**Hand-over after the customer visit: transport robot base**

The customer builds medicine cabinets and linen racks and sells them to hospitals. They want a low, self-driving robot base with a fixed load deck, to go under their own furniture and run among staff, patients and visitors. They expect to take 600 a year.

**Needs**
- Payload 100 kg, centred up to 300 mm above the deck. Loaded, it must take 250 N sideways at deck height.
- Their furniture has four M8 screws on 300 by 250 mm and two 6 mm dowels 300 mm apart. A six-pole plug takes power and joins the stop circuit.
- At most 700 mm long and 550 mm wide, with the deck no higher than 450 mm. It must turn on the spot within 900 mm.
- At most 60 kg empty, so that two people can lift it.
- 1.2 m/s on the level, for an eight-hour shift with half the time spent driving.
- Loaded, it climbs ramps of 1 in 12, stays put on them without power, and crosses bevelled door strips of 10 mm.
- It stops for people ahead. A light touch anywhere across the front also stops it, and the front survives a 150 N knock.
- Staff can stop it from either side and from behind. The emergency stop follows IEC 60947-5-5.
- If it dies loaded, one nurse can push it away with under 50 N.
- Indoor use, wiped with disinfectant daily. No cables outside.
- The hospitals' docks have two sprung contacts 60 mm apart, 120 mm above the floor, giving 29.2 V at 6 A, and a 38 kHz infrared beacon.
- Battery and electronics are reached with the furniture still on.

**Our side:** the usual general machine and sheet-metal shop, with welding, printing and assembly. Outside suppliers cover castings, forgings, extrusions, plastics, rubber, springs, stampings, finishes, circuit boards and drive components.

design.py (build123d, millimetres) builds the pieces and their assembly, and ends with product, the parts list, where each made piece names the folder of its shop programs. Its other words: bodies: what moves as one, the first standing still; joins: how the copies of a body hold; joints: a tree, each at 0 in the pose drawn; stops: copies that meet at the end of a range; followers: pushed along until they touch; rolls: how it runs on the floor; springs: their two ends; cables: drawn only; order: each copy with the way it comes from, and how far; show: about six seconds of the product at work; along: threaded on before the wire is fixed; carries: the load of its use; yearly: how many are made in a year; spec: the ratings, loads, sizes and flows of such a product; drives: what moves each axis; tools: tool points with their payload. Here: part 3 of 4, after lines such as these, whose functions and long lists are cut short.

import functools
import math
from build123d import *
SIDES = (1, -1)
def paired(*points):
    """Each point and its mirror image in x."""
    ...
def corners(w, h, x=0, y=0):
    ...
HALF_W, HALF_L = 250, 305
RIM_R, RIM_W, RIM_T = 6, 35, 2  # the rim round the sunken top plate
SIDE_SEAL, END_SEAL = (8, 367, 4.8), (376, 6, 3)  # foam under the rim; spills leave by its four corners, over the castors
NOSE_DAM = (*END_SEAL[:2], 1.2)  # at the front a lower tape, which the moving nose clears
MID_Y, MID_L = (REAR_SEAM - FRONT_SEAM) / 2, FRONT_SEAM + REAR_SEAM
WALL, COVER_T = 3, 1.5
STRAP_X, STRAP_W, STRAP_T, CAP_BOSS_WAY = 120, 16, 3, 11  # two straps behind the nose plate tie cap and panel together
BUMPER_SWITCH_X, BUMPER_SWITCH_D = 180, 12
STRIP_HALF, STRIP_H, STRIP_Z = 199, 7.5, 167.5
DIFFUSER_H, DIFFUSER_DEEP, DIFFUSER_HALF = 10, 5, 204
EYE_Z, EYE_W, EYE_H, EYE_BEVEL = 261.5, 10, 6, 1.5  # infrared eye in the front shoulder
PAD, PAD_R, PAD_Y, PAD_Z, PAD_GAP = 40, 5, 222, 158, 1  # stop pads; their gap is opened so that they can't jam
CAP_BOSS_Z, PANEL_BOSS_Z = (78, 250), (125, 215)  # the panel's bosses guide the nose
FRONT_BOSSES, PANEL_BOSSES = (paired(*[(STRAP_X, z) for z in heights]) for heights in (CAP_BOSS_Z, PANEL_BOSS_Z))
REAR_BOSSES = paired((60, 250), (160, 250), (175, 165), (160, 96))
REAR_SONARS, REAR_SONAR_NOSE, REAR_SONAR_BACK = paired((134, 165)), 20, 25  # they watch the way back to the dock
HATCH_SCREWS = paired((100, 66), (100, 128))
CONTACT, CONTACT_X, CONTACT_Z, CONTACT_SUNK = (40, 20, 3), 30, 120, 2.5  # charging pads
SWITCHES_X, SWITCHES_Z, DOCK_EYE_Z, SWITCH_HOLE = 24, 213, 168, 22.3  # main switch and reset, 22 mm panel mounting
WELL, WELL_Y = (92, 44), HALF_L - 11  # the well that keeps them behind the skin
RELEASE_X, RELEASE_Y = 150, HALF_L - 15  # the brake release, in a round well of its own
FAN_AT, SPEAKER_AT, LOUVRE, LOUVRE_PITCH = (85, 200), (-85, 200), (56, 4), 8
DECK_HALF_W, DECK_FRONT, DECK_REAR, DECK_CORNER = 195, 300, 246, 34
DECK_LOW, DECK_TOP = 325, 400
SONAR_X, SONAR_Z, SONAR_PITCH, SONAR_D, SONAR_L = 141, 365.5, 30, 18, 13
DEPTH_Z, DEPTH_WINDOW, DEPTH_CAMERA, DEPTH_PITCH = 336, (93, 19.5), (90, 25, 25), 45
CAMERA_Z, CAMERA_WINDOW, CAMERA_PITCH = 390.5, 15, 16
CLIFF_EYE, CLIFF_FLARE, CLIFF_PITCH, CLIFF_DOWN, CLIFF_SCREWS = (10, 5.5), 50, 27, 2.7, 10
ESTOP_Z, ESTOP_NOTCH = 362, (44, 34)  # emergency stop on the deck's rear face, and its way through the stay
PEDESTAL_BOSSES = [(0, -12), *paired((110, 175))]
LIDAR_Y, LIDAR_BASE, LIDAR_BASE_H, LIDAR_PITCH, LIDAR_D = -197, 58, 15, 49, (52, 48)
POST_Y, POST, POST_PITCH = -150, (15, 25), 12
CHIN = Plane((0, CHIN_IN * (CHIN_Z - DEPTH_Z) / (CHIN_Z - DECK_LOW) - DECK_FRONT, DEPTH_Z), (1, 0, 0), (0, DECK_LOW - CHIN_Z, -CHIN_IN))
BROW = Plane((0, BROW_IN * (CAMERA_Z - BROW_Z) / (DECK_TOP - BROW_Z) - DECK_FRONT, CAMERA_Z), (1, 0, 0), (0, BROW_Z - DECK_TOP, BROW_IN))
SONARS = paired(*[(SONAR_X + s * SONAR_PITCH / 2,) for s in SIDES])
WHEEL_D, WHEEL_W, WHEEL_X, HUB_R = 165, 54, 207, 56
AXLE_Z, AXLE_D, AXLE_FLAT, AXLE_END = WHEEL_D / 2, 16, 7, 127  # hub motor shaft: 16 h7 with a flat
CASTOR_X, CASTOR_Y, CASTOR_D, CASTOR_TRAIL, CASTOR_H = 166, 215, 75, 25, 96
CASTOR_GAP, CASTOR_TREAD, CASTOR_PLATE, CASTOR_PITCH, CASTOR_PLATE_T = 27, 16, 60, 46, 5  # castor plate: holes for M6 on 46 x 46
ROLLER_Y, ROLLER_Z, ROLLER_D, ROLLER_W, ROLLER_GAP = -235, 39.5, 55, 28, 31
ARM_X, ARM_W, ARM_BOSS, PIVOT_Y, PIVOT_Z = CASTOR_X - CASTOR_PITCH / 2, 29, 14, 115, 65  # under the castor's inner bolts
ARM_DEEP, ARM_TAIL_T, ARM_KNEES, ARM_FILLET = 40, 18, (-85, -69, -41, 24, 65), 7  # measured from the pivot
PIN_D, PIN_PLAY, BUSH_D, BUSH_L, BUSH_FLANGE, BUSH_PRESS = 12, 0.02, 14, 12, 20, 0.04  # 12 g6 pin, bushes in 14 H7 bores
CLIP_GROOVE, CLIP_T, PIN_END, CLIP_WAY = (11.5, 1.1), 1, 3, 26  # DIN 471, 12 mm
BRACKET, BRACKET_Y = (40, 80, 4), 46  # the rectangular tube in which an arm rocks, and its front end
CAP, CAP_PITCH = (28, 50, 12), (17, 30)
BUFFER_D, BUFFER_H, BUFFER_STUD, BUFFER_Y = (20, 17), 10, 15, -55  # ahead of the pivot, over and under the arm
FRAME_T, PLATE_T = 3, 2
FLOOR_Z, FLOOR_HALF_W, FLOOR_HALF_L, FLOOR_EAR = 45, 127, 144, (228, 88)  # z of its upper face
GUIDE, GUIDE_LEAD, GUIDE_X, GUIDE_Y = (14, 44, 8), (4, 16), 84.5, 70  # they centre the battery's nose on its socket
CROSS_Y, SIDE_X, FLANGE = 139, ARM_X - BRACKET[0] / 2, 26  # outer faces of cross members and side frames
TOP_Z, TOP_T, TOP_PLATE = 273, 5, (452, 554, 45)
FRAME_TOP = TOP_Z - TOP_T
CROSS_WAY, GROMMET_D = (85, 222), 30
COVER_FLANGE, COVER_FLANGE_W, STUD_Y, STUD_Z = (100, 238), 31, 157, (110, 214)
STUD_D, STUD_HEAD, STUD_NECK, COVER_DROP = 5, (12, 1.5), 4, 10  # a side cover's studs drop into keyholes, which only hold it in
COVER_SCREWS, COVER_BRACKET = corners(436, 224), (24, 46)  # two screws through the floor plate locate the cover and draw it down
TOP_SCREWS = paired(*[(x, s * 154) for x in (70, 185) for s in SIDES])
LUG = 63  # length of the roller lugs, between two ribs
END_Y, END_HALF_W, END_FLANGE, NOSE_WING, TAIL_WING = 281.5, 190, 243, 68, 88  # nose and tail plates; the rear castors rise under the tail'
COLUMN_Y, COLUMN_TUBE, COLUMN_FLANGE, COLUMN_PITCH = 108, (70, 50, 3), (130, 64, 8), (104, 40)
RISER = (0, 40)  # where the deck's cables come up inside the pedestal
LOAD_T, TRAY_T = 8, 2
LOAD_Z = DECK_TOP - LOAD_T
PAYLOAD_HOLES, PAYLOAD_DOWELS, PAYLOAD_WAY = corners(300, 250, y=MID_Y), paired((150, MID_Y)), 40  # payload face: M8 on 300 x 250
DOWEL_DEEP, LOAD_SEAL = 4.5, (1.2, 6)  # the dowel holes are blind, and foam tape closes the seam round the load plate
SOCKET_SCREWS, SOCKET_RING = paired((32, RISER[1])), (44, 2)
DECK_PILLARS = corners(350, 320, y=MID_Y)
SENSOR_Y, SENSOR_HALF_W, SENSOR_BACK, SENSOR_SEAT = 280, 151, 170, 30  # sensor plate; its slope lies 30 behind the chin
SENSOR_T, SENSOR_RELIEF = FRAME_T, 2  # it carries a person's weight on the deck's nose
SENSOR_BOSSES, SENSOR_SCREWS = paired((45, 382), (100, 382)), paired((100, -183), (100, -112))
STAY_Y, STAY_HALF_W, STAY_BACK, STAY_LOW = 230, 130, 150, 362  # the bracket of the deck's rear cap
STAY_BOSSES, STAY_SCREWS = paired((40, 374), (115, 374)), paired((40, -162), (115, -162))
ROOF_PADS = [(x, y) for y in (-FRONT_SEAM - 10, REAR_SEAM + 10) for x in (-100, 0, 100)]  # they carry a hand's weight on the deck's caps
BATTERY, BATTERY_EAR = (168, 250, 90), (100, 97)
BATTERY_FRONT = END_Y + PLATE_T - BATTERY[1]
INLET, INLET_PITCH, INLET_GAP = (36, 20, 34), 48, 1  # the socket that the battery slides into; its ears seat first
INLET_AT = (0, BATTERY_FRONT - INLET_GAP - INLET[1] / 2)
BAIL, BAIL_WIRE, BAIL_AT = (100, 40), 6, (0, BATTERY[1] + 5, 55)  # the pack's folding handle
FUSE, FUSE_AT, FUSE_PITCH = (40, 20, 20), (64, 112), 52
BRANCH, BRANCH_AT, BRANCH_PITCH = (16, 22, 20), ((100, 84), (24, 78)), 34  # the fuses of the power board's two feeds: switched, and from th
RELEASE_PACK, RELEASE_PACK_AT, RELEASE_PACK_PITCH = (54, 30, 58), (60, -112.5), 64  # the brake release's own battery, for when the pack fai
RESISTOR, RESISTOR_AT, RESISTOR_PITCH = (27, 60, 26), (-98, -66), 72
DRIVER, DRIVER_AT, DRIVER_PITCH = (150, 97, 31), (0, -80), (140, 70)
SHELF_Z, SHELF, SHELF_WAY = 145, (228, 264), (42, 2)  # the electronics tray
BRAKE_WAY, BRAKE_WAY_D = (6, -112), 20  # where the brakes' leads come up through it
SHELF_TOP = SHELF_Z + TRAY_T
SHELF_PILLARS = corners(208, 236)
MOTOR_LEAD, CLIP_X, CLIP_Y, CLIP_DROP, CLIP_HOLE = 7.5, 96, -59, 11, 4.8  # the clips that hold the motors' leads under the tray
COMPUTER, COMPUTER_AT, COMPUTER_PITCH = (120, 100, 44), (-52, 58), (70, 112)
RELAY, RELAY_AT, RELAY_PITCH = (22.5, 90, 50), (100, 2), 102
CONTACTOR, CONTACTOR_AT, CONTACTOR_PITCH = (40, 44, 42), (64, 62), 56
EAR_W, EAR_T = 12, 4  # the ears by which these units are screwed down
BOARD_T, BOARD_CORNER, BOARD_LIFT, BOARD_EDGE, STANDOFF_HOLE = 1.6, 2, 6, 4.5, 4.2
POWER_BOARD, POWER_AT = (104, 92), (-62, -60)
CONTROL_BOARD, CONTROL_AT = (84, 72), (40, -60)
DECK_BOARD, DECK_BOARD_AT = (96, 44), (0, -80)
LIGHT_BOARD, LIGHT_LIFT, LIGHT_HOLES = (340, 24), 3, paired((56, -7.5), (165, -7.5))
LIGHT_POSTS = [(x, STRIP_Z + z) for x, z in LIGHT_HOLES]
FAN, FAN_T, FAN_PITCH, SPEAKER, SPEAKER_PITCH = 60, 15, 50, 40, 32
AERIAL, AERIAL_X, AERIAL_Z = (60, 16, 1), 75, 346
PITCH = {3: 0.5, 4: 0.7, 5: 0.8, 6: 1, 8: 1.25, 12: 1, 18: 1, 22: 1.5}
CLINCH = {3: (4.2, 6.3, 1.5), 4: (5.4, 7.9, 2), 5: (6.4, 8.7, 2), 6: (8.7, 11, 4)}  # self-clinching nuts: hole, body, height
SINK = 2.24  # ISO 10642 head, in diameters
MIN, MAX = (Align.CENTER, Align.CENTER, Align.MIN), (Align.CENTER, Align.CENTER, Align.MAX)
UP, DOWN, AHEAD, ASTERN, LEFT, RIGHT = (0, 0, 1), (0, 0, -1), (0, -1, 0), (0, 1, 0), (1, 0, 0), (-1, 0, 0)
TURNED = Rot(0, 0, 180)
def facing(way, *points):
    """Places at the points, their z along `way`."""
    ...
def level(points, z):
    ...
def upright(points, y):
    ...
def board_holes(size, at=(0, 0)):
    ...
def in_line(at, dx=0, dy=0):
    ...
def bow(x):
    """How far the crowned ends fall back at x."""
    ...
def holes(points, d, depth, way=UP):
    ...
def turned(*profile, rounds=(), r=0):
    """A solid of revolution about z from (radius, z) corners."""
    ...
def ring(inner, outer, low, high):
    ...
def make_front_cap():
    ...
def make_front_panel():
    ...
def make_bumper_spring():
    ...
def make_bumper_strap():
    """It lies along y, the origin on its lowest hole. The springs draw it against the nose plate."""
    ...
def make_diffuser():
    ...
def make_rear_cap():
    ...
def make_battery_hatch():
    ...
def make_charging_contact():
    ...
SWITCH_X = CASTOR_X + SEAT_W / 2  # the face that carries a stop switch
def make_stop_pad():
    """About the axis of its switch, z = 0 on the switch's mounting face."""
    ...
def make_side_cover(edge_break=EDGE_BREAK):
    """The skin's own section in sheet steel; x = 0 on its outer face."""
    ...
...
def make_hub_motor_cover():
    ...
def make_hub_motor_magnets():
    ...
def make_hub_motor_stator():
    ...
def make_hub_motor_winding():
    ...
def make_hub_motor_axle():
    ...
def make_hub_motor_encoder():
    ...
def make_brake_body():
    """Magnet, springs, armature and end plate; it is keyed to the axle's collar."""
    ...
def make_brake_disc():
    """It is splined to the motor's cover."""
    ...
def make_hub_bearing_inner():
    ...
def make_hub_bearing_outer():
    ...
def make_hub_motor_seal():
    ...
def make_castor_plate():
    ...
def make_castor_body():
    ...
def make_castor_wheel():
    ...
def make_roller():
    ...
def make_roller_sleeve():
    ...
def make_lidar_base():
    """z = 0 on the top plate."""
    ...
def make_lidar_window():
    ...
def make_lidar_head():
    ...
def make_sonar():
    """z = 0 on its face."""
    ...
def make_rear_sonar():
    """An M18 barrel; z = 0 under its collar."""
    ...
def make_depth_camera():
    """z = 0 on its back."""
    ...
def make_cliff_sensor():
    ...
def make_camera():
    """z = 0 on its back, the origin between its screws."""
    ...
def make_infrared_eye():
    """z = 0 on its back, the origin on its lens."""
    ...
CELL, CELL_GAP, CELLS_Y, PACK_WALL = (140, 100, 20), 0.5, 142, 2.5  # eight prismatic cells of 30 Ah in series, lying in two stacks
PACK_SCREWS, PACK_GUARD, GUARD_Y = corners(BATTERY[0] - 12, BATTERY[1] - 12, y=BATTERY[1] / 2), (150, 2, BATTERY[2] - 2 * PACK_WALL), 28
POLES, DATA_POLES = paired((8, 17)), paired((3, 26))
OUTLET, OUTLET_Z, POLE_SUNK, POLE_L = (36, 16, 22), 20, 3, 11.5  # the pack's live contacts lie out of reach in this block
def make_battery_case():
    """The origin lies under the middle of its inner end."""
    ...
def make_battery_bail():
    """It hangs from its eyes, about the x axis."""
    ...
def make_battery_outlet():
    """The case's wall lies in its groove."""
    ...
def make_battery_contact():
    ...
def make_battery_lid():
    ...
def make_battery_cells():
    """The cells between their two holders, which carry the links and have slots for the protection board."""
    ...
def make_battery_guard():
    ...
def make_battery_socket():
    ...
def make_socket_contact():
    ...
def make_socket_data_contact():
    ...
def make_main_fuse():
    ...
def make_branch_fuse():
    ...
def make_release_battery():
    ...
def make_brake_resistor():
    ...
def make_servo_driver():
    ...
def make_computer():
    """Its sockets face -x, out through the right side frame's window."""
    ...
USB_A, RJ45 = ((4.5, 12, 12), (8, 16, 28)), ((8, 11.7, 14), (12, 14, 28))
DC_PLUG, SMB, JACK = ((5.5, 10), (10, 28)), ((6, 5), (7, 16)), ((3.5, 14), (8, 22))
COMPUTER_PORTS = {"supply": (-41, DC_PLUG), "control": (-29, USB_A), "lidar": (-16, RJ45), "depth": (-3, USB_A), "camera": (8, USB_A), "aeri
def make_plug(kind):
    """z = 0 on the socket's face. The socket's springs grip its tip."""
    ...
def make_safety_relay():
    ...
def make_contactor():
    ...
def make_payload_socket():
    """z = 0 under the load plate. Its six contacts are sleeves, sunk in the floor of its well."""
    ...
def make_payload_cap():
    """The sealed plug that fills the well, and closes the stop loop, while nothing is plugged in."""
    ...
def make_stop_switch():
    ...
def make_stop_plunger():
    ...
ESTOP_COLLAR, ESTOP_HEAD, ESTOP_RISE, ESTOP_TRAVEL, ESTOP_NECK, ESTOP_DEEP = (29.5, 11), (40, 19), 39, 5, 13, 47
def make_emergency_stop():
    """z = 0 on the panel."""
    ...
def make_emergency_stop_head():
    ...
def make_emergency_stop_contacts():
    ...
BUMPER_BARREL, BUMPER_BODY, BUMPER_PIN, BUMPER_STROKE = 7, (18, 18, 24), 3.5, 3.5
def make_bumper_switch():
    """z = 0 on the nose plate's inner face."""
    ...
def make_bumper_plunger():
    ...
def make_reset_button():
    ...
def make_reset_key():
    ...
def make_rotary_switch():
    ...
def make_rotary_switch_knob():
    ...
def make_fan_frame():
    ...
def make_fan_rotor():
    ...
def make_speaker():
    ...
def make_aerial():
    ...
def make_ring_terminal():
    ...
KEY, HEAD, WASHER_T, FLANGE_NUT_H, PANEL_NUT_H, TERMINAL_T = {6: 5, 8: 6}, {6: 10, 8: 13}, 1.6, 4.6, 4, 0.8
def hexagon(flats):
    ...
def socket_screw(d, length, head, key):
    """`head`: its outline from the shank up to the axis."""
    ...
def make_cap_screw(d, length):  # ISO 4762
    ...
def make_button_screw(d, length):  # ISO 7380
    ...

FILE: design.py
@functools.cache
def make_sunk_screw(d, length):  # ISO 10642
    return socket_screw(d, length, [(d / 2, (1 - SINK) * d / 2), (SINK * d / 2, 0), (0, 0)], 0.63 * d)


def make_tapping_screw():  # 3.5 x 13
    with BuildPart() as screw:
        add(turned((0, -13), (0.35, -13), (1.75, -10.2), (1.75, 0), (3.3, 0), (3.3, 1.7), (2.25, 2.9), (0, 2.9)))
        with Locations((0, 0, 2.9)):
            Box(3.6, 0.8, 3, mode=Mode.SUBTRACT)
            Box(0.8, 3.6, 3, mode=Mode.SUBTRACT)
    return screw.part


def nut(d, flats, h, flange=0, collar=0):
    with BuildPart() as piece:
        extrude(hexagon(flats), h)
        if flange:
            Cylinder(flange / 2, 0.8, align=MIN)
        if collar:
            Cylinder(flats / 2 - 0.4, collar, align=MIN)
        Hole(d / 2)
    return piece.part


def make_flange_nut():  # M4
    return nut(4, 7, FLANGE_NUT_H, flange=10)


def make_lock_nut(d):  # ISO 7040
    flats, h, collar = {6: (10, 5.2, 7), 8: (13, 6.8, 9.2)}[d]
    return nut(d, flats, h, collar=collar)


def make_washer():  # ISO 7089 M8
    return ring(4.2, 8, 0, WASHER_T)


def make_panel_nut(d):
    return nut(d, {12: 14, 18: 24, 22: 26}[d], PANEL_NUT_H)


def make_set_screw(d, length):  # ISO 4026
    return socket_screw(d, length, [(d / 2, 0), (0, 0)], d / 2)


def make_pillar(length):
    """A hexagon spacer, M5 at both ends."""
    with BuildPart() as pillar:
        extrude(hexagon(8), length)
        holes([(0, 0, 0), (0, 0, length)], 5, 12)
    return pillar.part


def make_clinch_standoff(length):  # M3
    return ring(1.5, 2.1, 0, length)


@functools.cache
def make_clinch_nut(d):
    shank, body, h = CLINCH[d]
    return turned((d / 2, -0.9), (shank / 2, -0.9), (shank / 2, 0), (body / 2, 0), (body / 2, h), (d / 2, h))


def make_clinch_stud(d, length):
    lead = 0.1 * d
    return turned((0, 0), (d / 2, 0), (d / 2, length - lead), (d / 2 - lead, length), (0, length))


def make_weld_stud():  # a T-stud
    r, head, t = STUD_D / 2, STUD_HEAD[0] / 2, STUD_HEAD[1]
    return turned((0, 0), (r, 0), (r, STUD_NECK), (head, STUD_NECK), (head, STUD_NECK + t), (0, STUD_NECK + t))


def make_o_ring(bore, cord):
    with BuildPart() as seal:
        Torus((bore + cord) / 2, cord / 2)
    return seal.part


def make_foam_strip(size):
    with BuildPart() as strip:
        Box(*size, align=MIN)
    return strip.part


def make_load_plate_seal():
    with BuildPart() as tape:
        extrude(load_plan(LOAD_SEAL[0]) - load_plan(), -LOAD_SEAL[1])
    return tape.part


def make_pivot_bush():
    r, out = PIN_D / 2, (BUSH_D + BUSH_PRESS) / 2
    return turned((r, 1 - BUSH_L), (out - 0.2, 1 - BUSH_L), (out, 1.6 - BUSH_L), (out, 0), (BUSH_FLANGE / 2, 0), (BUSH_FLANGE / 2, 1), (r + 0.5, 1), (r, 0.5))


def make_circlip():
    root = CLIP_GROOVE[0] / 2
    with BuildPart() as clip:
        with BuildSketch():
            with Locations((0, -0.4)):
                Circle(root + 1.7)
            with Locations(*paired((2.4, root + 1.4))):
                Circle(1.9)
                Circle(0.85, mode=Mode.SUBTRACT)
            Circle(root, mode=Mode.SUBTRACT)
            Rectangle(1, PIN_D, align=(Align.CENTER, Align.MIN), mode=Mode.SUBTRACT)
        extrude(amount=CLIP_T)
    return clip.part


def make_buffer():
    return turned((0, -BUFFER_STUD), (3, -BUFFER_STUD), (3, 0), (BUFFER_D[0] / 2, 0), (BUFFER_D[1] / 2, BUFFER_H), (0, BUFFER_H))


def make_roof_pad():
    return turned((0, 0), (5, 0), (3.9, 5), (0, 5))


def make_cable_clip():
    """z = 0 under the sheet; its barb snaps out above it."""
    r, post = MOTOR_LEAD / 2, CLIP_HOLE / 2 - 0.1
    with BuildPart() as clip:
        add(turned((0, -1.5), (6, -1.5), (6, 0), (post, 0), (post, TRAY_T), (post + 0.6, TRAY_T), (1.2, TRAY_T + 3), (0, TRAY_T + 3)))
        with BuildSketch(Plane.XZ), Locations((0, -CLIP_DROP)):
            Circle(r + 1.4)
            Rectangle(3, CLIP_DROP - 1, align=(Align.CENTER, Align.MIN))
            Circle(r, mode=Mode.SUBTRACT)
            Rectangle(1.4 * r, CLIP_DROP, align=(Align.CENTER, Align.MAX), mode=Mode.SUBTRACT)
        extrude(amount=4, both=True)
    return clip.part


def make_grommet(t, d=GROMMET_D):
    """Pushed from above into a hole in a sheet that lies from z = 0 to t; its cone snaps out below."""
    r, lip = d / 2, 2.2
    rim = (r + 3.5, t + lip)
    return turned((r - 3, -3), (r - 0.6, -3), (r + 0.8, -0.5), (r + 0.8, 0), (r, 0), (r, t), (r + 3.5, t), rim, (r - 3, t + lip), rounds=[rim], r=1.5)


# ================================================================ places
def ahead(x, y, z):
    """A place that looks forward, its y up."""
    return Plane((x, y, z), LEFT, AHEAD).location


def astern(x, y, z):
    """A place that looks back, its y up."""
    return Plane((x, y, z), (-1, 0, 0), ASTERN).location


def at_rear(places):
    return [TURNED * place for place in places]


def outward(points, way=1):
    """Places that look away from the robot's middle plane, or with way -1 toward it."""
    return [Plane(p, z_dir=(way * math.copysign(1, p[0]), 0, 0)).location for p in points]


def sockets(*names):
    """The places of the computer's named sockets, which look to the robot's right."""
    return [Plane((COMPUTER_AT[0] - COMPUTER[0] / 2, COMPUTER_AT[1] + COMPUTER_PORTS[name][0], SHELF_TOP + COMPUTER[2] / 2), ASTERN, RIGHT).location for name in names]


def copies(piece, places):
    return [place * piece for place in places]


MOTORS = [Plane((s * WHEEL_X, 0, AXLE_Z), DOWN, (s, 0, 0)).location for s in SIDES]
HUB_BEARINGS = [motor * Pos(0, 0, z) for motor in MOTORS for z in BEARING_Z]
PIVOTS = paired((ARM_X, PIVOT_Y, PIVOT_Z))
CASTORS = level(corners(2 * CASTOR_X, 2 * CASTOR_Y), CASTOR_H)
CASTOR_WHEELS = [(x + s * CASTOR_GAP / 2, y + CASTOR_TRAIL, CASTOR_D / 2) for x, y, _ in CASTORS for s in SIDES]
ROLLER_AT = (0, ROLLER_Y, ROLLER_Z)
CAP_Z = AXLE_Z - AXLE_FLAT - CAP[2]
STOPS = [Plane((s * SWITCH_X, PAD_Y, PAD_Z), AHEAD, (s, 0, 0)).location for s in SIDES]
STUDS = [(s * (HALF_W - COVER_T), end * STUD_Y, z) for s in SIDES for end in SIDES for z in STUD_Z]
LIDAR = Pos(0, LIDAR_Y, TOP_Z)
BATTERY_AT = Pos(0, BATTERY_FRONT, FLOOR_Z)
FAN_PLACE = TURNED * ahead(FAN_AT[0], -END_Y, FAN_AT[1])
MAIN_SWITCH, RESET = (astern(s * SWITCHES_X, WELL_Y, SWITCHES_Z) for s in SIDES)
RELEASE = astern(-RELEASE_X, RELEASE_Y, SWITCHES_Z)
INNER_Y, BOARD_Z, DECK_BOARD_Z = END_Y - PLATE_T, SHELF_TOP + BOARD_LIFT, DECK_LOW + TRAY_T + BOARD_LIFT
DECK_STANDOFFS = board_holes(DECK_BOARD, DECK_BOARD_AT)
CONTACTS = paired((CONTACT_X, CONTACT_Z))
CONTACT_FACE, CONTACT_BACK = HALF_L - CONTACT_SUNK + CONTACT[2], HALF_L - CONTACT_SUNK - 2.5
TERMINAL_Y = CONTACT_BACK - FLANGE_NUT_H  # between two nuts, so that no plastic lies in the current's clamp
UNDER_FLOOR, END_SEAL_Y = FLOOR_Z - FRAME_T, HALF_L - RIM_W + END_SEAL[1] / 2
CASTOR_STUDS = [p for x, y, _ in CASTORS[:2] for p in corners(CASTOR_PITCH, CASTOR_PITCH, x, y)]
CASTOR_BOLTS, PAD_BOLTS = ([p for s in SIDES for p in in_line((s * x, CASTOR_Y), dy=CASTOR_PITCH)] for x in (ARM_X, ARM_X + CASTOR_PITCH))
ESTOP = astern(0, DECK_REAR, ESTOP_Z)
BUMPERS = [ahead(x, -INNER_Y, z) for x, z in BUMPER_SWITCHES]

if __name__ == "__main__":
    tapping, screw_m3, screw_m4 = make_tapping_screw(), make_button_screw(3, 6), make_button_screw(4, 8)
    assembly = Compound(children=[
        Pos(0, 0, FLOOR_Z) * make_floor_plate(),  # Floor plate-1
        *copies(make_clinch_stud(4, 12), map(Pos, level(FLOOR_STUDS, UNDER_FLOOR))),  # Floor stud
        *copies(make_battery_guide(), [Pos(s * GUIDE_X, GUIDE_Y, FLOOR_Z) * turn for s, turn in zip(SIDES, (Rot(), TURNED))]),  # Battery guide
        *copies(make_cross_member(), [turn * Pos(0, -CROSS_Y, 0) for turn in (Rot(), TURNED)]),  # Cross member
        *copies(make_clinch_nut(6), facing(DOWN, *level(sorted(TOP_SCREWS, key=lambda p: p[1]), FRAME_TOP - FRAME_T))),  # Cross member nut
        Pos(SIDE_X, 0, 0) * make_left_side_frame(),  # Left side frame-1
        Pos(-SIDE_X, 0, 0) * make_right_side_frame(),  # Right side frame-1
        *copies(make_pivot_bracket(), map(Pos, paired((ARM_X, BRACKET_Y, FLOOR_Z + BRACKET[1] / 2)))),  # Pivot bracket
        *copies(make_stop_bracket(), [Pos(s * SWITCH_X, PAD_Y, PAD_Z) * Rot(0, 90 - 90 * s, 0) for s in SIDES]),  # Stop bracket
        *copies(make_castor_seat(), map(Pos, CASTORS[:2])),  # Castor seat
        *copies(make_clinch_stud(6, 16), facing(DOWN, *level(CASTOR_STUDS, CASTOR_H + FRAME_T))),  # Castor stud
        *copies(make_roller_rib(), [ahead(0, ROLLER_Y - LUG / 2, FLOOR_Z), astern(0, ROLLER_Y + LUG / 2, FLOOR_Z)]),  # Roller rib
        *copies(make_roller_lug(), [Plane((s * ROLLER_GAP / 2, ROLLER_Y, ROLLER_Z), (0, s, 0), (s, 0, 0)).location for s in SIDES]),  # Roller lug
        *copies(make_roller(), facing(LEFT, ROLLER_AT)),  # Roller
        *copies(make_roller_sleeve(), facing(LEFT, ROLLER_AT)),  # Roller sleeve
        *copies(make_button_screw(8, 50), outward([(ROLLER_GAP / 2 + FRAME_T, ROLLER_Y, ROLLER_Z)])),  # Roller bolt
        *copies(make_lock_nut(8), outward([(-ROLLER_GAP / 2 - FRAME_T, ROLLER_Y, ROLLER_Z)])),  # Roller nut
        *copies(make_castor_plate(), map(Pos, CASTORS)),  # Castor plate
        *copies(make_castor_body(), map(Pos, CASTORS)),  # Castor body
        *copies(make_castor_wheel(), [facing((s, 0, 0), p)[0] for p, s in zip(CASTOR_WHEELS, 4 * SIDES)]),  # Castor wheel
        *copies(make_castor_pad(), map(Pos, CASTORS[2:])),  # Castor pad
        *copies(make_cap_screw(6, 40), map(Pos, level(CASTOR_BOLTS, PIVOT_Z + ARM_TAIL[1] + ARM_TAIL_T))),  # Castor bolt
        *copies(make_cap_screw(6, 20), map(Pos, level(PAD_BOLTS, PIVOT_Z + ARM_TAIL[1]))),  # Castor pad bolt
        *copies(make_lock_nut(6), facing(DOWN, *level(CASTOR_STUDS + CASTOR_BOLTS + PAD_BOLTS, CASTOR_H - CASTOR_PLATE_T))),  # Castor nut
        *copies(make_hub_motor_axle(), MOTORS),  # Motor axle
        *copies(make_hub_motor_stator(), MOTORS),  # Motor stator
        *copies(make_hub_motor_winding(), MOTORS),  # Motor winding
        *copies(make_hub_motor_encoder(), MOTORS),  # Motor encoder
        *copies(make_hub_bearing_inner(), HUB_BEARINGS),  # Motor bearing inner ring
        *copies(make_hub_bearing_outer(), HUB_BEARINGS),  # Motor bearing outer ring
        *copies(make_hub_motor_magnets(), MOTORS),  # Motor rotor
        *copies(make_hub_motor_shell(), MOTORS),  # Motor shell
        *copies(make_hub_motor_cover(), MOTORS),  # Motor cover
        *copies(make_hub_motor_seal(), MOTORS),  # Motor seal
        *copies(make_hub_motor_tyre(), MOTORS),  # Tyre
        *copies(make_brake_body(), MOTORS),  # Brake body
        *copies(make_brake_disc(), MOTORS),  # Brake disc
        *copies(make_swing_arm(), map(Pos, PIVOTS)),  # Swing arm
        *copies(make_pivot_bush(), [facing((s, 0, 0), (x + s * ARM_W / 2, y, z))[0] for x, y, z in PIVOTS for s in SIDES]),  # Pivot bush
        *copies(make_pivot_pin(), outward(PIVOTS)),  # Pivot pin
        *copies(make_circlip(), [Plane((x + s * (GROOVE_AT + 0.05), y, z), (0, s, 0), (s, 0, 0)).location for x, y, z in PIVOTS for s in SIDES]),  # Circlip
        *copies(make_axle_cap(), map(Pos, paired((ARM_X, 0, CAP_Z)))),  # Axle cap
        *copies(make_cap_screw(6, 25), facing(DOWN, *[(*p, CAP_Z) for s in SIDES for p in corners(*CAP_PITCH, s * ARM_X)])),  # Axle cap screw
        *copies(make_buffer(), [place for way, z in ((DOWN, 0), (UP, ARM_DEEP)) for place in facing(way, *paired((ARM_X, PIVOT_Y + BUFFER_Y, PIVOT_Z + z)))]),  # Buffer
        Pos(*DRIVER_AT, FLOOR_Z) * make_servo_driver(),  # Servo driver-1
        Pos(*INLET_AT, FLOOR_Z) * make_battery_socket(),  # Battery socket-1
        *copies(make_socket_contact(), facing(ASTERN, *[(x, BATTERY_FRONT - INLET_GAP, FLOOR_Z + z) for x, z in POLES])),  # Socket contact
        *copies(make_socket_data_contact(), facing(ASTERN, *[(x, BATTERY_FRONT - INLET_GAP, FLOOR_Z + z) for x, z in DATA_POLES])),  # Socket data contact
        Pos(*RESISTOR_AT, FLOOR_Z) * make_brake_resistor(),  # Brake resistor-1
        *copies(make_flange_nut(), map(Pos, level(DRIVER_SCREWS, FLOOR_Z + 3) + level(INLET_SCREWS + RESISTOR_SCREWS, FLOOR_Z + EAR_T))),  # Floor unit nut
        *copies(make_pillar(SHELF_Z - FLOOR_Z), map(Pos, level(SHELF_PILLARS, FLOOR_Z))),  # Tray pillar
        *copies(make_button_screw(5, 10), facing(DOWN, *level(SHELF_PILLARS, UNDER_FLOOR)) + facing(UP, *level(SHELF_PILLARS, SHELF_TOP))),  # Tray pillar screw
        Pos(0, 0, SHELF_Z) * make_electronics_tray(),  # Electronics tray-1
        *copies(make_clinch_standoff(TRAY_T + BOARD_LIFT), map(Pos, level(SHELF_STANDOFFS, SHELF_Z) + level(DECK_STANDOFFS, DECK_LOW))),  # Board standoff
        *copies(make_cable_clip(), map(Pos, paired((CLIP_X, CLIP_Y, SHELF_Z)))),  # Cable clip
        Pos(*POWER_AT, BOARD_Z) * make_power_board(),  # Power board-1
        Pos(*CONTROL_AT, BOARD_Z) * make_control_board(),  # Control board-1
        Pos(*DECK_BOARD_AT, DECK_BOARD_Z) * make_deck_board(),  # Deck board-1
        *copies(screw_m3, map(Pos, level(SHELF_STANDOFFS, BOARD_Z + BOARD_T) + level(DECK_STANDOFFS, DECK_BOARD_Z + BOARD_T))),  # Board screw
        Pos(*COMPUTER_AT, SHELF_TOP) * make_computer(),  # Computer-1
        *copies(make_plug(USB_A), sockets("control", "depth", "camera")),  # USB plug
        *copies(make_plug(RJ45), sockets("lidar")),  # Network plug
        *copies(make_plug(DC_PLUG), sockets("supply")),  # Supply plug
        *copies(make_plug(SMB), sockets("aerial 1", "aerial 2")),  # Aerial plug
        *copies(make_plug(JACK), sockets("speaker")),  # Speaker plug
        Pos(*RELAY_AT, SHELF_TOP) * make_safety_relay(),  # Safety relay-1
        Pos(*CONTACTOR_AT, SHELF_TOP) * make_contactor(),  # Contactor-1
        Pos(*FUSE_AT, SHELF_TOP) * make_main_fuse(),  # Main fuse-1
        *copies(make_branch_fuse(), map(Pos, level(BRANCH_AT, SHELF_TOP))),  # Branch fuse
        Pos(*RELEASE_PACK_AT, SHELF_TOP) * make_release_battery(),  # Release battery-1
        *copies(make_clinch_nut(4), facing(DOWN, *level(SHELF_SCREWS, SHELF_Z))),  # Tray nut
        *copies(make_button_screw(4, 10), map(Pos, level(SHELF_SCREWS, SHELF_TOP + EAR_T))),  # Tray unit screw
        *copies(make_grommet(TRAY_T), [Pos(*SHELF_WAY, SHELF_Z), Pos(*RISER, DECK_LOW)]),  # Tray grommet
        Pos(*BRAKE_WAY, SHELF_Z) * make_grommet(TRAY_T, BRAKE_WAY_D),  # Brake grommet-1
        *copies(make_grommet(FRAME_T), [turn * ahead(x, FRAME_T - CROSS_Y, z) for turn in (Rot(), TURNED) for x, z in paired(CROSS_WAY)]),  # Frame grommet
        Pos(*RISER, FRAME_TOP) * make_grommet(TOP_T),  # Top plate grommet-1
        *copies(make_stop_switch(), STOPS),  # Stop switch
        *copies(make_stop_plunger(), STOPS),  # Stop plunger
        *copies(make_stop_pad(), STOPS),  # Stop pad
        *copies(make_panel_nut(22), outward(paired((SWITCH_X - FRAME_T, PAD_Y, PAD_Z)), -1) + facing(AHEAD, *paired((SWITCHES_X, WELL_Y - WALL, SWITCHES_Z)), (0, DECK_REAR - WALL, ESTOP_Z), (-RELEASE_X, RELEASE_Y - WALL, SWITCHES_Z))),  # Panel nut
        Pos(0, 0, FRAME_TOP) * make_top_plate(),  # Top plate-1
        *copies(make_sunk_screw(6, 12), map(Pos, level(TOP_SCREWS, TOP_Z))),  # Top plate screw
        *copies(make_foam_strip(SIDE_SEAL), map(Pos, paired((HALF_W - RIM_W + 1 + SIDE_SEAL[0] / 2, MID_Y, TOP_Z)))),  # Side seal
        Pos(0, END_SEAL_Y, TOP_Z) * make_foam_strip(END_SEAL),  # End seal-1
        Pos(0, -END_SEAL_Y, TOP_Z) * make_foam_strip(NOSE_DAM),  # Nose dam-1
        LIDAR * make_lidar_base(),  # Lidar base-1
        LIDAR * make_lidar_head(),  # Lidar head-1
        LIDAR * make_lidar_window(),  # Lidar window-1

        *copies(make_button_screw(3, 20), map(Pos, level(LIDAR_SCREWS, TOP_Z + LIDAR_BASE_H))),  # Lidar screw
        Pos(0, POST_Y, TOP_Z) * make_post(),  # Post-1
        *copies(make_sunk_screw(5, 16), facing(DOWN, *level(POST_SCREWS, FRAME_TOP)) + facing(UP, *level(POST_SCREWS, DECK_TOP))),  # Post screw
        *copies(make_column_flange(), [Pos(0, COLUMN_Y, z) for z in (TOP_Z, LOAD_Z - COLUMN_FLANGE[2])]),  # Column flange
        Pos(0, COLUMN_Y, TOP_Z + COLUMN_FLANGE[2]) * make_column_tube(),  # Column tube-1
        *copies(make_washer(), facing(DOWN, *level(COLUMN_SCREWS, FRAME_TOP))),  # Column washer
        *copies(make_cap_screw(8, 16), facing(DOWN, *level(COLUMN_SCREWS, FRAME_TOP - WASHER_T))),  # Column foot screw
        *copies(make_sunk_screw(8, 16), map(Pos, level(COLUMN_SCREWS, DECK_TOP))),  # Column head screw
        Pos(0, 0, TOP_Z) * make_pedestal_cover(),  # Pedestal cover-1
        *copies(tapping, facing(DOWN, *level(PEDESTAL_BOSSES, FRAME_TOP))),  # Pedestal screw
        *copies(make_side_cover(), [Pos(s * HALF_W, MID_Y, 0) * turn for s, turn in zip(SIDES, (Rot(), TURNED))]),  # Side cover
        *copies(make_weld_stud(), outward(STUDS, -1)),  # Weld stud
        *copies(make_cover_bracket(), [Pos(x, y, FLOOR_Z) * (Rot() if x > 0 else TURNED) for x, y in COVER_SCREWS]),  # Cover bracket
        *copies(make_clinch_nut(4), map(Pos, level(COVER_SCREWS, FLOOR_Z + COVER_T))),  # Cover nut
        *copies(screw_m4, facing(DOWN, *level(COVER_SCREWS, UNDER_FLOOR))),  # Cover screw
        make_front_cap(),  # Front cap-1
        make_front_panel(),  # Front panel-1
        Pos(0, 0, STRIP_Z - DIFFUSER_H / 2) * make_diffuser(),  # Diffuser-1
        make_nose_plate(),  # Nose plate-1
        *copies(make_clinch_standoff(PLATE_T + LIGHT_LIFT), facing(AHEAD, *upright(LIGHT_POSTS, -INNER_Y))),  # Light standoff
        ahead(0, -END_Y - LIGHT_LIFT, STRIP_Z) * make_light_board(),  # Light board-1
        *copies(screw_m3, facing(AHEAD, *upright(LIGHT_POSTS, -END_Y - LIGHT_LIFT - BOARD_T))),  # Light board screw
        *copies(tapping, facing(ASTERN, *upright(FRONT_BOSSES, STRAP_T - INNER_Y))),  # Front cap screw
        *copies(make_bumper_spring(), facing(AHEAD, *upright(PANEL_BOSSES, -END_Y))),  # Bumper spring
        *copies(make_bumper_strap(), [astern(s * STRAP_X, -INNER_Y, CAP_BOSS_Z[0]) for s in SIDES]),  # Bumper strap
        *copies(tapping, facing(ASTERN, *upright(PANEL_BOSSES, STRAP_T - INNER_Y))),  # Front panel screw
        *copies(make_bumper_switch(), BUMPERS),  # Bumper switch
        *copies(make_bumper_plunger(), BUMPERS),  # Bumper plunger
        *copies(make_panel_nut(BUMPER_SWITCH_D), facing(AHEAD, *upright(BUMPER_SWITCHES, -END_Y))),  # Bumper switch nut
        *copies(make_infrared_eye(), [ahead(0, -END_Y, EYE_Z), astern(0, END_Y, DOCK_EYE_Z)]),  # Infrared eye
        *copies(screw_m3, facing(ASTERN, *upright(eye_screws(EYE_Z), -INNER_Y)) + facing(AHEAD, *upright(eye_screws(DOCK_EYE_Z), INNER_Y))),  # Eye screw
        TURNED * make_rear_cap(),  # Rear cap-1
        TURNED * make_tail_plate(),  # Tail plate-1
        *copies(make_clinch_nut(4), facing(DOWN, *level(END_PLATE_SCREWS, FRAME_TOP - PLATE_T)) + facing(UP, *level(FOOT_SCREWS, FLOOR_Z + PLATE_T))),  # End plate nut
        *copies(make_clinch_nut(4), at_rear(facing(ASTERN, *upright(HATCH_SCREWS + FAN_SCREWS, -INNER_Y)))),  # Tail plate nut
        *copies(make_clinch_nut(3), at_rear(facing(AHEAD, *upright(SPEAKER_SCREWS, -END_Y)))),  # Speaker nut
        *copies(make_clinch_nut(5), facing(AHEAD, *upright(BATTERY_SCREWS, INNER_Y))),  # Battery nut
        *copies(tapping, facing(AHEAD, *upright(REAR_BOSSES, INNER_Y))),  # Rear cap screw
        *copies(make_grommet(PLATE_T, CONTACT_WAY_D), facing(AHEAD, *upright(CONTACT_WAYS, END_Y))),  # Tail grommet
        *copies(make_rear_sonar(), facing(ASTERN, *upright(REAR_SONARS, END_Y))),  # Rear sonar
        *copies(make_panel_nut(SONAR_D), facing(AHEAD, *upright(REAR_SONARS, INNER_Y))),  # Rear sonar nut
        FAN_PLACE * make_fan_frame(),  # Fan frame-1
        FAN_PLACE * make_fan_rotor(),  # Fan rotor-1
        *copies(make_button_screw(4, 20), at_rear(facing(AHEAD, *upright(FAN_SCREWS, -END_Y - FAN_T)))),  # Fan screw
        TURNED * astern(SPEAKER_AT[0], -INNER_Y, SPEAKER_AT[1]) * make_speaker(),  # Speaker-1
        *copies(screw_m3, at_rear(facing(ASTERN, *upright(SPEAKER_SCREWS, 2 - INNER_Y)))),  # Speaker screw
        MAIN_SWITCH * make_rotary_switch(),  # Main switch-1
        MAIN_SWITCH * make_rotary_switch_knob(),  # Main switch knob-1
        RELEASE * make_rotary_switch(),  # Brake release switch-1
        RELEASE * make_rotary_switch_knob(),  # Brake release knob-1
        RESET * make_reset_button(),  # Reset button-1
        RESET * make_reset_key(),  # Reset key-1
        *copies(make_sunk_screw(4, 10), map(Pos, level(END_PLATE_SCREWS, TOP_Z))),  # End plate screw
        *copies(screw_m4, facing(DOWN, *level(FOOT_SCREWS, UNDER_FLOOR))),  # Foot screw
        BATTERY_AT * make_battery_case(),  # Battery case-1
        BATTERY_AT * Pos(BAIL_AT) * make_battery_bail(),  # Battery bail-1
        BATTERY_AT * make_battery_outlet(),  # Battery outlet-1
        *copies(make_battery_contact(), [BATTERY_AT * place for place in facing(ASTERN, *upright(POLES, POLE_SUNK))]),  # Battery contact
        BATTERY_AT * make_battery_lid(),  # Battery lid-1
        *copies(make_sunk_screw(3, 8), [BATTERY_AT * Pos(x, y, BATTERY[2]) for x, y in PACK_SCREWS]),  # Battery lid screw
        BATTERY_AT * make_battery_cells(),  # Battery cells-1
        BATTERY_AT * make_battery_guard(),  # Battery protection board-1
        *copies(make_button_screw(5, 8), facing(ASTERN, *upright(BATTERY_SCREWS, END_Y + PLATE_T))),  # Battery screw
        TURNED * make_battery_hatch(),  # Battery hatch-1
        *copies(screw_m4, facing(ASTERN, *upright(HATCH_SCREWS, END_Y + WALL))),  # Hatch screw
        *copies(make_charging_contact(), [astern(x, HALF_L - CONTACT_SUNK, z) for x, z in CONTACTS]),  # Charging contact
        *copies(make_clinch_stud(4, 16), facing(AHEAD, *upright(CONTACTS, CONTACT_FACE))),  # Contact stud
        *copies(make_ring_terminal(), [ahead(x, TERMINAL_Y, z) for x, z in CONTACTS]),  # Ring terminal
        *copies(make_flange_nut(), facing(AHEAD, *upright(CONTACTS, CONTACT_BACK), *upright(CONTACTS, TERMINAL_Y - TERMINAL_T))),  # Contact nut
        Pos(0, 0, DECK_LOW) * make_deck_tray(),  # Deck tray-1
        *copies(make_clinch_stud(5, 10), map(Pos, level(DECK_PILLARS, DECK_LOW))),  # Deck stud
        *copies(make_pillar(LOAD_Z - DECK_LOW - TRAY_T), map(Pos, level(DECK_PILLARS, DECK_LOW + TRAY_T))),  # Deck pillar
        Pos(0, 0, LOAD_Z) * make_load_plate(),  # Load plate-1
        Pos(0, 0, DECK_TOP - 0.5) * make_load_plate_seal(),  # Load plate seal-1
        *copies(make_set_screw(8, LOAD_T), map(Pos, level(PAYLOAD_HOLES, DECK_TOP))),  # Blanking screw
        *copies(make_sunk_screw(5, 16), map(Pos, level(DECK_PILLARS, DECK_TOP))),  # Deck pillar screw
        Pos(*RISER, LOAD_Z) * make_payload_socket(),  # Payload socket-1
        Pos(*RISER, LOAD_Z) * make_payload_cap(),  # Payload cap-1
        Pos(*RISER, LOAD_Z - SOCKET_RING[1] / 4) * make_o_ring(*SOCKET_RING),  # Payload socket seal-1
        *copies(make_sunk_screw(4, 16), map(Pos, level(SOCKET_SCREWS, DECK_TOP))),  # Payload socket screw
        *copies(make_sunk_screw(4, 16), map(Pos, level(BRACKET_SCREWS, DECK_TOP))),  # Load plate screw
        *copies(make_clinch_nut(4), facing(DOWN, *level(BRACKET_SCREWS[:4], LOAD_Z - SENSOR_T), *level(BRACKET_SCREWS[4:], LOAD_Z - PLATE_T))),  # Deck bracket nut
        *copies(make_roof_pad(), map(Pos, level(ROOF_PADS, LOAD_Z))),  # Roof pad
        make_deck_front_cap(),  # Deck front cap-1
        CHIN.location * make_depth_window(),  # Depth window-1
        BROW.location * make_camera_window(),  # Camera window-1
        *copies(make_sonar_sleeve(), [Plane((s * SONAR_X, -SENSOR_Y, SONAR_Z), (s, 0, 0), AHEAD).location for s in SIDES]),  # Sonar sleeve
        *copies(make_sonar(), [ahead(x, bow(x) - DECK_FRONT, SONAR_Z) for x, in SONARS]),  # Sonar
        make_sensor_plate(),  # Sensor plate-1
        SLOPE.location * make_depth_camera(),  # Depth camera-1
        *copies(make_cliff_sensor(), [SLOPE.location * Pos(s * SONAR_X, -CLIFF_DOWN) for s in SIDES]),  # Cliff sensor
        *copies(make_button_screw(3, 8), [SLOPE.location * Pos(x, y, -SENSOR_T) * Rot(180, 0, 0) for x, y in SLOPE_HOLES]),  # Slope sensor screw
        ahead(0, -SENSOR_Y, CAMERA_SCREWS[0][1]) * make_camera(),  # Camera-1
        *copies(make_button_screw(3, 8), facing(ASTERN, *upright(CAMERA_SCREWS, SENSOR_T - SENSOR_Y))),  # Camera screw
        *copies(tapping, facing(ASTERN, *upright(SENSOR_BOSSES, SENSOR_T - SENSOR_Y))),  # Deck front screw
        TURNED * make_deck_rear_cap(),  # Deck rear cap-1
        TURNED * make_deck_stay(),  # Deck stay-1
        *copies(tapping, facing(AHEAD, *upright(STAY_BOSSES, STAY_Y - PLATE_T))),  # Deck rear screw
        ESTOP * make_emergency_stop(),  # Emergency stop-1
        ESTOP * make_emergency_stop_head(),  # Emergency stop head-1
        ESTOP * make_emergency_stop_contacts(),  # Emergency stop contacts-1
        *copies(make_aerial(), [ahead(s * AERIAL_X, DECK_REAR - WALL, AERIAL_Z) for s in SIDES]),  # Aerial
    ])


# ================================================================ product
def some(name, *numbers):
    return [f"{name}-{k}" for k in numbers]


def run(name, first, last):
    return some(name, *range(first, last + 1))


def made(name, material, finish):
    return {name: {"folder": name.lower().replace(" ", "_"), "material": material, "finish": finish}}


def bought(what, material, finish, grams, threads=()):
    return {"bought": what, "material": material, "finish": finish, "grams": grams, **({"threads": list(threads)} if threads else {})}


def standard(what, *names):
    return {name: {"bought": what} for name in names}


def tapped(d, points, start, end, male=False):
    return [{"male": male, "d": d, "pitch": PITCH[d], "from": [x, y, start], "to": [x, y, end]} for x, y in points]


def put(names, way=None, travel=0, path=None):
    move = {"path": path} if path else {"from": list(way), "travel": travel} if way else {}
    return {"put": [names] if isinstance(names, str) else names, **move}


def group(name, *steps):
    return {"group": name, "steps": list(steps)}


def hinge(name, on, at, axis, **more):
    return {"name": name, "type": "hinge", "on": on, "moves": name, "at": list(at), "axis": list(axis), **more}


def slide(name, at, axis, travel, **more):
    return {"name": name, "type": "slide", "on": "frame", "moves": name, "at": list(at), "axis": list(axis), "range": [0, travel], **more}


WHITE, PANEL_GREY, DARK = "#d9d8dc paint", "#cecdd1 paint", "#3a3a40 plastic"
MOTOR = "6.5 inch brushless servo hub motor 24 V 160 W, 8 N m, 15 N m peak, 18 A peak, encoder 1024 lines, Hall sensors and spring-applied brake 8 N m, 24 V 12 W"
CASTOR = "twin-wheel castor 75, ball race, 75 kg, plate 60 x 60, holes 6.6 on 46 x 46"
ROLLER = "polyurethane roller 55 x 28 with axle sleeve, 100 kg"
SCANNER = "time-of-flight lidar 270 degrees, brushless mirror motor, 15 Hz, 12 V 2 W, Ethernet, with switchable protective fields and two switching outputs"
PACK = "lithium iron phosphate battery 25.6 V 30 Ah, 40 A, 60 A peak, with protection board, thermistor, charge gauge on CAN, sunken contacts and folding handle"
BLIND_MATE = "blind-mate socket, 2 power pins and 2 data pins, floating, that gather 1.5 mm, 48 V 60 A"
STOP = "stop switch 22 mm, keyed plunger, spring return, 2 NC with positive opening, 24 V 3 A, IP65"
MUSHROOM = "emergency stop switch 22 mm to IEC 60947-5-5, latching mushroom head 40, turn to release, 2 NC, 24 V 3 A"
PLUNGER_SWITCH = "plunger limit switch, panel mounting M12 x 1, trips at 0.5 mm, 2 NC with positive opening, 24 V 3 A, IP67"
PAYLOAD_SOCKET = "payload socket, 6 sunken female poles, 48 V 8 A, IP67, with blanking plug"
ISOLATOR, BUTTON, BLOWER = "battery isolator switch 22 mm, 48 V 50 A", "reset push button 22 mm, 1 NO, spring return, 24 V 3 A", "axial fan with brushless motor, 60 x 60 x 15, 12 V 1.6 W, 28 m3/h"
SELECTOR = "selector switch 22 mm, 2 positions, maintained, 1 NO + 2 NC, 48 V 3 A"
AXIS, BARREL = [(0, 0)], tapped(22, [(0, 0)], 0, -14, male=True)

PIECES = {
    **made("Floor plate", "mild steel S235", "dark grey paint"),
    **made("Cross member", "mild steel S235", "dark grey paint"),
    **made("Left side frame", "mild steel S235", "dark grey paint"),
    **made("Right side frame", "mild steel S235", "dark grey paint"),
    **made("Battery guide", "mild steel S235", "dark grey paint"),
    **made("Roller rib", "mild steel S235", "dark grey paint"),
    **made("Castor seat", "mild steel S235", "dark grey paint"),
    **made("Stop bracket", "mild steel S235", "dark grey paint"),
    **made("Roller lug", "mild steel S235", "dark grey paint"),
    **made("Swing arm", "aluminium 6061-T6", "aluminium"),
    **made("Pivot bracket", "mild steel S235", "dark grey paint"),
    **made("Pivot pin", "steel C45", "blackened steel"),
    **made("Axle cap", "mild steel S235", "zinc steel"),
    **made("Castor pad", "mild steel S235", "zinc steel"),
    **made("Electronics tray", "aluminium 5052-H32", "aluminium"),
    **made("Power board", "FR4", "green plastic"),
    **made("Control board", "FR4", "green plastic"),
    **made("Deck board", "FR4", "green plastic"),
    **made("Light board", "FR4", "white plastic"),
    **made("Top plate", "aluminium 6061-T6", "#b4b3b8 paint"),
    **made("Post", "aluminium 6061-T6", "#38383a paint"),
    **made("Column flange", "mild steel S235", "black paint"),
    **made("Column tube", "mild steel S235", "black paint"),
    **made("Pedestal cover", "ABS", "#77767d plastic"),
    **made("Side cover", "steel DC01", WHITE),
    **made("Cover bracket", "steel DC01", WHITE),
    **made("Front cap", "PC-ABS", WHITE),
    **made("Front panel", "PC-ABS", PANEL_GREY),
    **made("Bumper spring", "stainless steel 304", "stainless steel"),
    **made("Bumper strap", "mild steel S235", "zinc steel"),
    **made("Diffuser", "acrylic", "#ffffff plastic"),
    **made("Nose plate", "steel DC01", "zinc steel"),
    **made("Rear cap", "PC-ABS", WHITE),
    **made("Tail plate", "steel DC01", "zinc steel"),
    **made("Stop pad", "PC-ABS", "#d3d2da plastic"),
    **made("Battery hatch", "PC-ABS", WHITE),
    **made("Charging contact", "copper", "nickel"),
    **made("Deck tray", "aluminium 5052-H32", WHITE),
    **made("Load plate", "aluminium 6061-T6", WHITE),
    **made("Deck front cap", "PC-ABS", WHITE),
    **made("Depth window", "acrylic", "#55585c plastic"),
    **made("Camera window", "acrylic", "#7d818b plastic"),
    **made("Sonar sleeve", "silicone", "#d9d8dc plastic"),
    **made("Sensor plate", "mild steel S235", "zinc steel"),
    **made("Deck rear cap", "PC-ABS", WHITE),
    **made("Deck stay", "steel DC01", "zinc steel"),
    "Motor axle": bought(MOTOR, "steel", "steel", 165),
    "Motor stator": bought(MOTOR, "electrical steel", "dark grey steel", 760),
    "Motor winding": bought(MOTOR, "copper", "copper", 365),
    "Motor encoder": bought(MOTOR, "FR4", "green plastic", 10),
    "Motor bearing inner ring": bought(MOTOR, "bearing steel", "steel", 13),
    "Motor bearing outer ring": bought(MOTOR, "bearing steel", "steel", 26),
    "Motor rotor": bought(MOTOR, "neodymium magnets on steel", "nickel", 315),
    "Motor shell": bought(MOTOR, "aluminium", "#4c4c55 paint", 220),
    "Motor cover": bought(MOTOR, "aluminium", "#4c4c55 paint", 145),
    "Motor seal": bought(MOTOR, "rubber NBR", "black rubber", 2),
    "Tyre": bought(MOTOR, "polyurethane", "#4a4a53 plastic", 590),
    "Brake body": bought(MOTOR, "steel", "blackened steel", 620),
    "Brake disc": bought(MOTOR, "friction lining on steel", "dark grey steel", 60),
    "Castor plate": bought(CASTOR, "zinc steel", "zinc steel", 230),
    "Castor body": bought(CASTOR, "PA6-GF30", "#2c2c2e plastic", 125),
    "Castor wheel": bought(CASTOR, "polyurethane on PA6", DARK, 75),
    "Roller": bought(ROLLER, "polyurethane on PA6", DARK, 75),
    "Roller sleeve": bought(ROLLER, "zinc steel", "zinc steel", 16),
    "Lidar base": bought(SCANNER, "aluminium", "#a7a6af paint", 126),
    "Lidar head": bought(SCANNER, "aluminium", "aluminium", 25),
    "Lidar window": bought(SCANNER, "PC", "#45464a plastic", 19),
    "Sonar": bought("ultrasonic range sensor 18 mm, 40 kHz, 5 V 15 mA, RS-485", "aluminium", "#bdbdc8 paint", 6),
    "Rear sonar": bought("ultrasonic range sensor, barrel M18 x 1, 40 kHz, 5 V 15 mA, RS-485", "PBT", "#bdbdc8 plastic", 20, tapped(SONAR_D, AXIS, 0, -REAR_SONAR_BACK, male=True)),
    "Depth camera": bought("stereo depth camera 90 x 25 x 25, USB 3, 5 V 3 W", "aluminium", "aluminium", 75, tapped(3, in_line((0, 0), DEPTH_PITCH), 0, 6)),
    "Cliff sensor": bought("infrared cliff sensor, twin lens, 5 V 30 mA", "ABS", "#a9aab5 plastic", 10, tapped(3, in_line((0, 0), CLIFF_SCREWS), 0, 6)),
    "Camera": bought("camera module 2 MP, USB 2, 5 V 1 W", "aluminium", "black paint", 8, tapped(3, in_line((0, 0), CAMERA_PITCH), 0, 5.5)),
    "Infrared eye": bought("infrared docking receiver 38 kHz, 5 V 5 mA", "PC", "#a9aab5 plastic", 7, tapped(3, eye_screws(0), 0, 6)),
    "Battery case": bought(PACK, "aluminium", "#2b4f86 paint", 700, tapped(3, PACK_SCREWS, BATTERY[2] - PACK_WALL, BATTERY[2] - PACK_WALL - 9)),
    "Battery lid": bought(PACK, "aluminium", "#2b4f86 paint", 250),
    "Battery bail": bought(PACK, "stainless steel", "stainless steel", 45),
    "Battery outlet": bought(PACK, "PA6-GF30 V0", "black plastic", 14),
    "Battery contact": bought(PACK, "brass", "brass", 4),
    "Battery cells": bought(PACK, "8 prismatic cells 30 Ah", "#3d8f5a plastic", 5000),
    "Battery protection board": bought(PACK, "FR4", "green plastic", 160),
    "Battery socket": bought(BLIND_MATE, "PA6-GF30 V0", "black plastic", 35),
    "Socket contact": bought(BLIND_MATE, "brass", "brass", 10),
    "Socket data contact": bought(BLIND_MATE, "brass", "brass", 0.6),
    "Main fuse": bought("MIDI fuse 40 A 58 V in its holder", "PA6-GF30 V0", "black plastic", 35),
    "Branch fuse": bought("mini blade fuse 10 A 58 V in its holder", "PA6 V0", "black plastic", 12),
    "Release battery": bought("lithium iron phosphate battery 25.6 V 0.6 Ah, 2 A, with protection board, in a case with two screw ears", "8 cylindrical cells 0.6 Ah", "#2b4f86 plastic", 170),
    "Brake resistor": bought("aluminium-housed brake resistor 4.7 ohm, 100 W", "aluminium", "aluminium", 115),
    "Servo driver": bought("dual hub servo driver 24 to 48 V, 2 x 15 A, 30 A peak, CAN, with soft start, quick-stop input, two-channel safe torque off, two speed outputs, brake chopper and two brake outputs",
                           "aluminium", "black paint", 430),
    "Computer": bought("fanless computer 12 V 20 W with Ethernet, USB 3, Wi-Fi and audio amplifier", "aluminium", "#55585c paint", 780),
    "USB plug": bought("USB-A plug, moulded on its lead", "PVC", "black plastic", 6),
    "Network plug": bought("RJ45 plug, moulded on its lead", "PVC", "blue plastic", 6),
    "Supply plug": bought("DC plug 5.5 x 2.5, 5 A, moulded on its lead", "PVC", "black plastic", 5),
    "Aerial plug": bought("SMB coaxial plug, crimped on its lead", "brass", "brass", 3),
    "Speaker plug": bought("jack plug 3.5 mm, moulded on its lead", "PVC", "black plastic", 3),
    "Safety relay": bought("safety relay 18 to 32 V, 2 W, two inputs of two channels (manual reset and automatic restart), contactor feedback, instant and delayed contacts, screw mounting",
                           "PA6 V0", "yellow plastic", 150),
    "Contactor": bought("DC contactor 48 V 50 A with mirror contact, coil 18 to 32 V 2 W with suppressor", "PBT-GF30 V0", "black plastic", 135),
    "Payload socket": bought(PAYLOAD_SOCKET, "PA6-GF30 V0", "black plastic", 50, tapped(4, in_line((0, 0), 2 * SOCKET_SCREWS[0][0]), 0, -8)),
    "Payload cap": bought(PAYLOAD_SOCKET, "PA6", "#d9d8dc plastic", 5),
    "Emergency stop": bought(MUSHROOM, "PA6", "black plastic", 14, tapped(22, AXIS, -0.5, -ESTOP_NECK, male=True)),
    "Emergency stop head": bought(MUSHROOM, "PA6", "red plastic", 14),
    "Emergency stop contacts": bought(MUSHROOM, "PA6", "black plastic", 28),
    "Bumper switch": bought(PLUNGER_SWITCH, "PA6", "black plastic", 20, tapped(BUMPER_SWITCH_D, AXIS, 0, BUMPER_BARREL, male=True)),
    "Bumper plunger": bought(PLUNGER_SWITCH, "stainless steel", "stainless steel", 3),
    "Stop switch": bought(STOP, "PA6", "black plastic", 35, BARREL),
    "Stop plunger": bought(STOP, "PA6", "red plastic", 5),
    "Main switch": bought(ISOLATOR, "PA6", "black plastic", 50, BARREL),
    "Main switch knob": bought(ISOLATOR, "PA6", "red plastic", 4),
    "Brake release switch": bought(SELECTOR, "PA6", "black plastic", 40, BARREL),
    "Brake release knob": bought(SELECTOR, "PA6", "yellow plastic", 4),
    "Reset button": bought(BUTTON, "stainless steel", "stainless steel", 28, BARREL),
    "Reset key": bought(BUTTON, "stainless steel", "stainless steel", 5),
    "Fan frame": bought(BLOWER, "PBT-GF30", "black plastic", 25),
    "Fan rotor": bought(BLOWER, "PBT-GF30", "dark grey plastic", 17),
    "Speaker": bought("voice loudspeaker 40 mm, mylar cone, 8 ohm, 2 W", "steel", "black paint", 35),
    "Aerial": bought("self-adhesive Wi-Fi aerial 60 x 16, 2.4 and 5 GHz", "FR4", "black plastic", 2),
    "Ring terminal": bought("crimp ring terminal M4, 1.5 to 2.5 mm2", "copper", "tin", 1),
    "Pivot bush": bought("flanged composite bush 12 x 14 x 12, flange 20", "mild steel strip with sintered bronze and PTFE lining", "tin-plated steel", 4.9),
    "Circlip": {**bought("shaft circlip DIN 471 12 x 1, groove 11.5 x 1.1", "spring steel", "blackened steel", 0.6), "flexible": True},
    "Buffer": bought("rubber buffer 20 x 10 with stud M6 x 15", "rubber NR", "black rubber", 8.5, tapped(6, AXIS, 0, -BUFFER_STUD, male=True)),
    "Roof pad": bought("self-adhesive rubber foot 10 x 5", "rubber", "black rubber", 0.3),
    "Cable clip": {**bought("push-mount cable clip for 7.5 mm, 4.8 mm hole, 2 mm panel", "PA6", "white plastic", 0.7), "flexible": True},
    "Weld stud": bought("T-stud for stud welding 5 x 5.5, head 12, steel, copper plated", "mild steel", "copper", 1.9),
    "Side seal": bought("self-adhesive closed-cell EPDM foam tape 8 x 4.8", "foam", "black rubber", 2),
    "End seal": bought("self-adhesive closed-cell EPDM foam tape 6 x 3", "foam", "black rubber", 1),
    **{name: bought("self-adhesive closed-cell polyethylene foam tape 6 x 1.2", "foam", "#d9d8dc plastic", grams) for name, grams in (("Load plate seal", 1), ("Nose dam", 0.3))},
    **{name: bought(f"panel nut M{d} x {PITCH[d]}", "brass", "nickel", grams, tapped(d, AXIS, 0, PANEL_NUT_H))
       for name, d, grams in (("Panel nut", 22, 7), ("Rear sonar nut", SONAR_D, 8), ("Bumper switch nut", BUMPER_SWITCH_D, 2))},
    **{name: bought("serrated flange nut M4, class 8, zinc plated", "zinc steel", "zinc steel", 1.4, tapped(4, AXIS, 0, FLANGE_NUT_H)) for name in ("Contact nut", "Floor unit nut")},
    **{name: bought(f"hexagon standoff M5 x {length}, female-female, 8 across flats, steel", "zinc steel", "zinc steel", round(0.4 * length), tapped(5, AXIS, 0, 12) + tapped(5, AXIS, length, length - 12))
       for name, length in (("Tray pillar", SHELF_Z - FLOOR_Z), ("Deck pillar", LOAD_Z - DECK_LOW - TRAY_T))},
    **{name: bought(f"push-in rubber grommet with lead-in cone, {d} mm hole, bore {d - 6}, {t} mm panel", "rubber", "black rubber", d / 8)
       for name, d, t in (("Tray grommet", GROMMET_D, TRAY_T), ("Frame grommet", GROMMET_D, FRAME_T), ("Top plate grommet", GROMMET_D, TOP_T), ("Tail grommet", CONTACT_WAY_D, PLATE_T),
                          ("Brake grommet", BRAKE_WAY_D, TRAY_T))},
    **standard("ISO7380 M3x6", "Board screw", "Light board screw", "Eye screw", "Speaker screw"),
    **standard("ISO7380 M3x8", "Slope sensor screw", "Camera screw"),
    **standard("ISO7380 M3x20", "Lidar screw"),
    **standard("ISO7380 M4x8", "Cover screw", "Foot screw", "Hatch screw"),
    **standard("ISO7380 M4x10", "Tray unit screw"),
    **standard("ISO7380 M4x20", "Fan screw"),
    **standard("ISO7380 M5x8", "Battery screw"),

    **standard("ISO7380 M5x10", "Tray pillar screw"),
    **standard("ISO7380 M8x50", "Roller bolt"),
    **standard("ISO4762 M6x20", "Castor pad bolt"),
    **standard("ISO4762 M6x25", "Axle cap screw"),
    **standard("ISO4762 M6x40", "Castor bolt"),
    **standard("ISO4762 M8x16", "Column foot screw"),
    **standard("ISO7089 M8", "Column washer"),
    **standard("ISO4026 M8x8", "Blanking screw"),
    **standard("ORING 44x2", "Payload socket seal"),
    **standard("ISO10642 M3x8", "Battery lid screw"),
    **standard("ISO10642 M4x10", "End plate screw"),
    **standard("ISO10642 M4x16", "Load plate screw", "Payload socket screw"),
    **standard("ISO10642 M5x16", "Post screw", "Deck pillar screw"),
    **standard("ISO10642 M6x12", "Top plate screw"),
    **standard("ISO10642 M8x16", "Column head screw"),
    **standard("TAPPING 3.5x13", "Pedestal screw", "Front cap screw", "Front panel screw", "Rear cap screw", "Deck front screw", "Deck rear screw"),
    **standard("ISO7040 M6", "Castor nut"),
    **standard("ISO7040 M8", "Roller nut"),
    **standard("CLINCH M3", "Speaker nut"),
    **standard("CLINCH M4", "End plate nut", "Tail plate nut", "Deck bracket nut", "Tray nut", "Cover nut"),
    **standard("CLINCH M5", "Battery nut"),
    **standard("CLINCH M6", "Cross member nut"),
    **standard("STANDOFF M3x8", "Board standoff"),
    **standard("STANDOFF M3x5", "Light standoff"),
    **standard("STUD M4x12", "Floor stud"),
    **standard("STUD M4x16", "Contact stud"),
    **standard("STUD M5x10", "Deck stud"),
    **standard("STUD M6x16", "Castor stud"),
}
HANDS = ((1, "left", 1), (2, "right", -1))  # copy number, name, side
CASTOR_NAMES = ("front left", "front right", "rear left", "rear right")
CASTOR_WHEEL_NAMES = [f"{name} castor wheel {k}" for name in CASTOR_NAMES for k in (1, 2)]


def motor_fixed(k):
    return [f"Motor {part}-{k}" for part in ("axle", "stator", "winding", "encoder")] + run("Motor bearing inner ring", 2 * k - 1, 2 * k) + [f"Brake body-{k}"]


def motor_turning(k):
    return [f"Motor {part}-{k}" for part in ("rotor", "shell", "cover", "seal")] + run("Motor bearing outer ring", 2 * k - 1, 2 * k) + [f"Tyre-{k}", f"Brake disc-{k}"]


def castor(k):
    return [f"Castor plate-{k}", f"Castor body-{k}", *run("Castor wheel", 2 * k - 1, 2 * k)]


def rear_bolts(k):
    return run("Castor bolt", 2 * k - 1, 2 * k) + run("Castor pad bolt", 2 * k - 1, 2 * k)
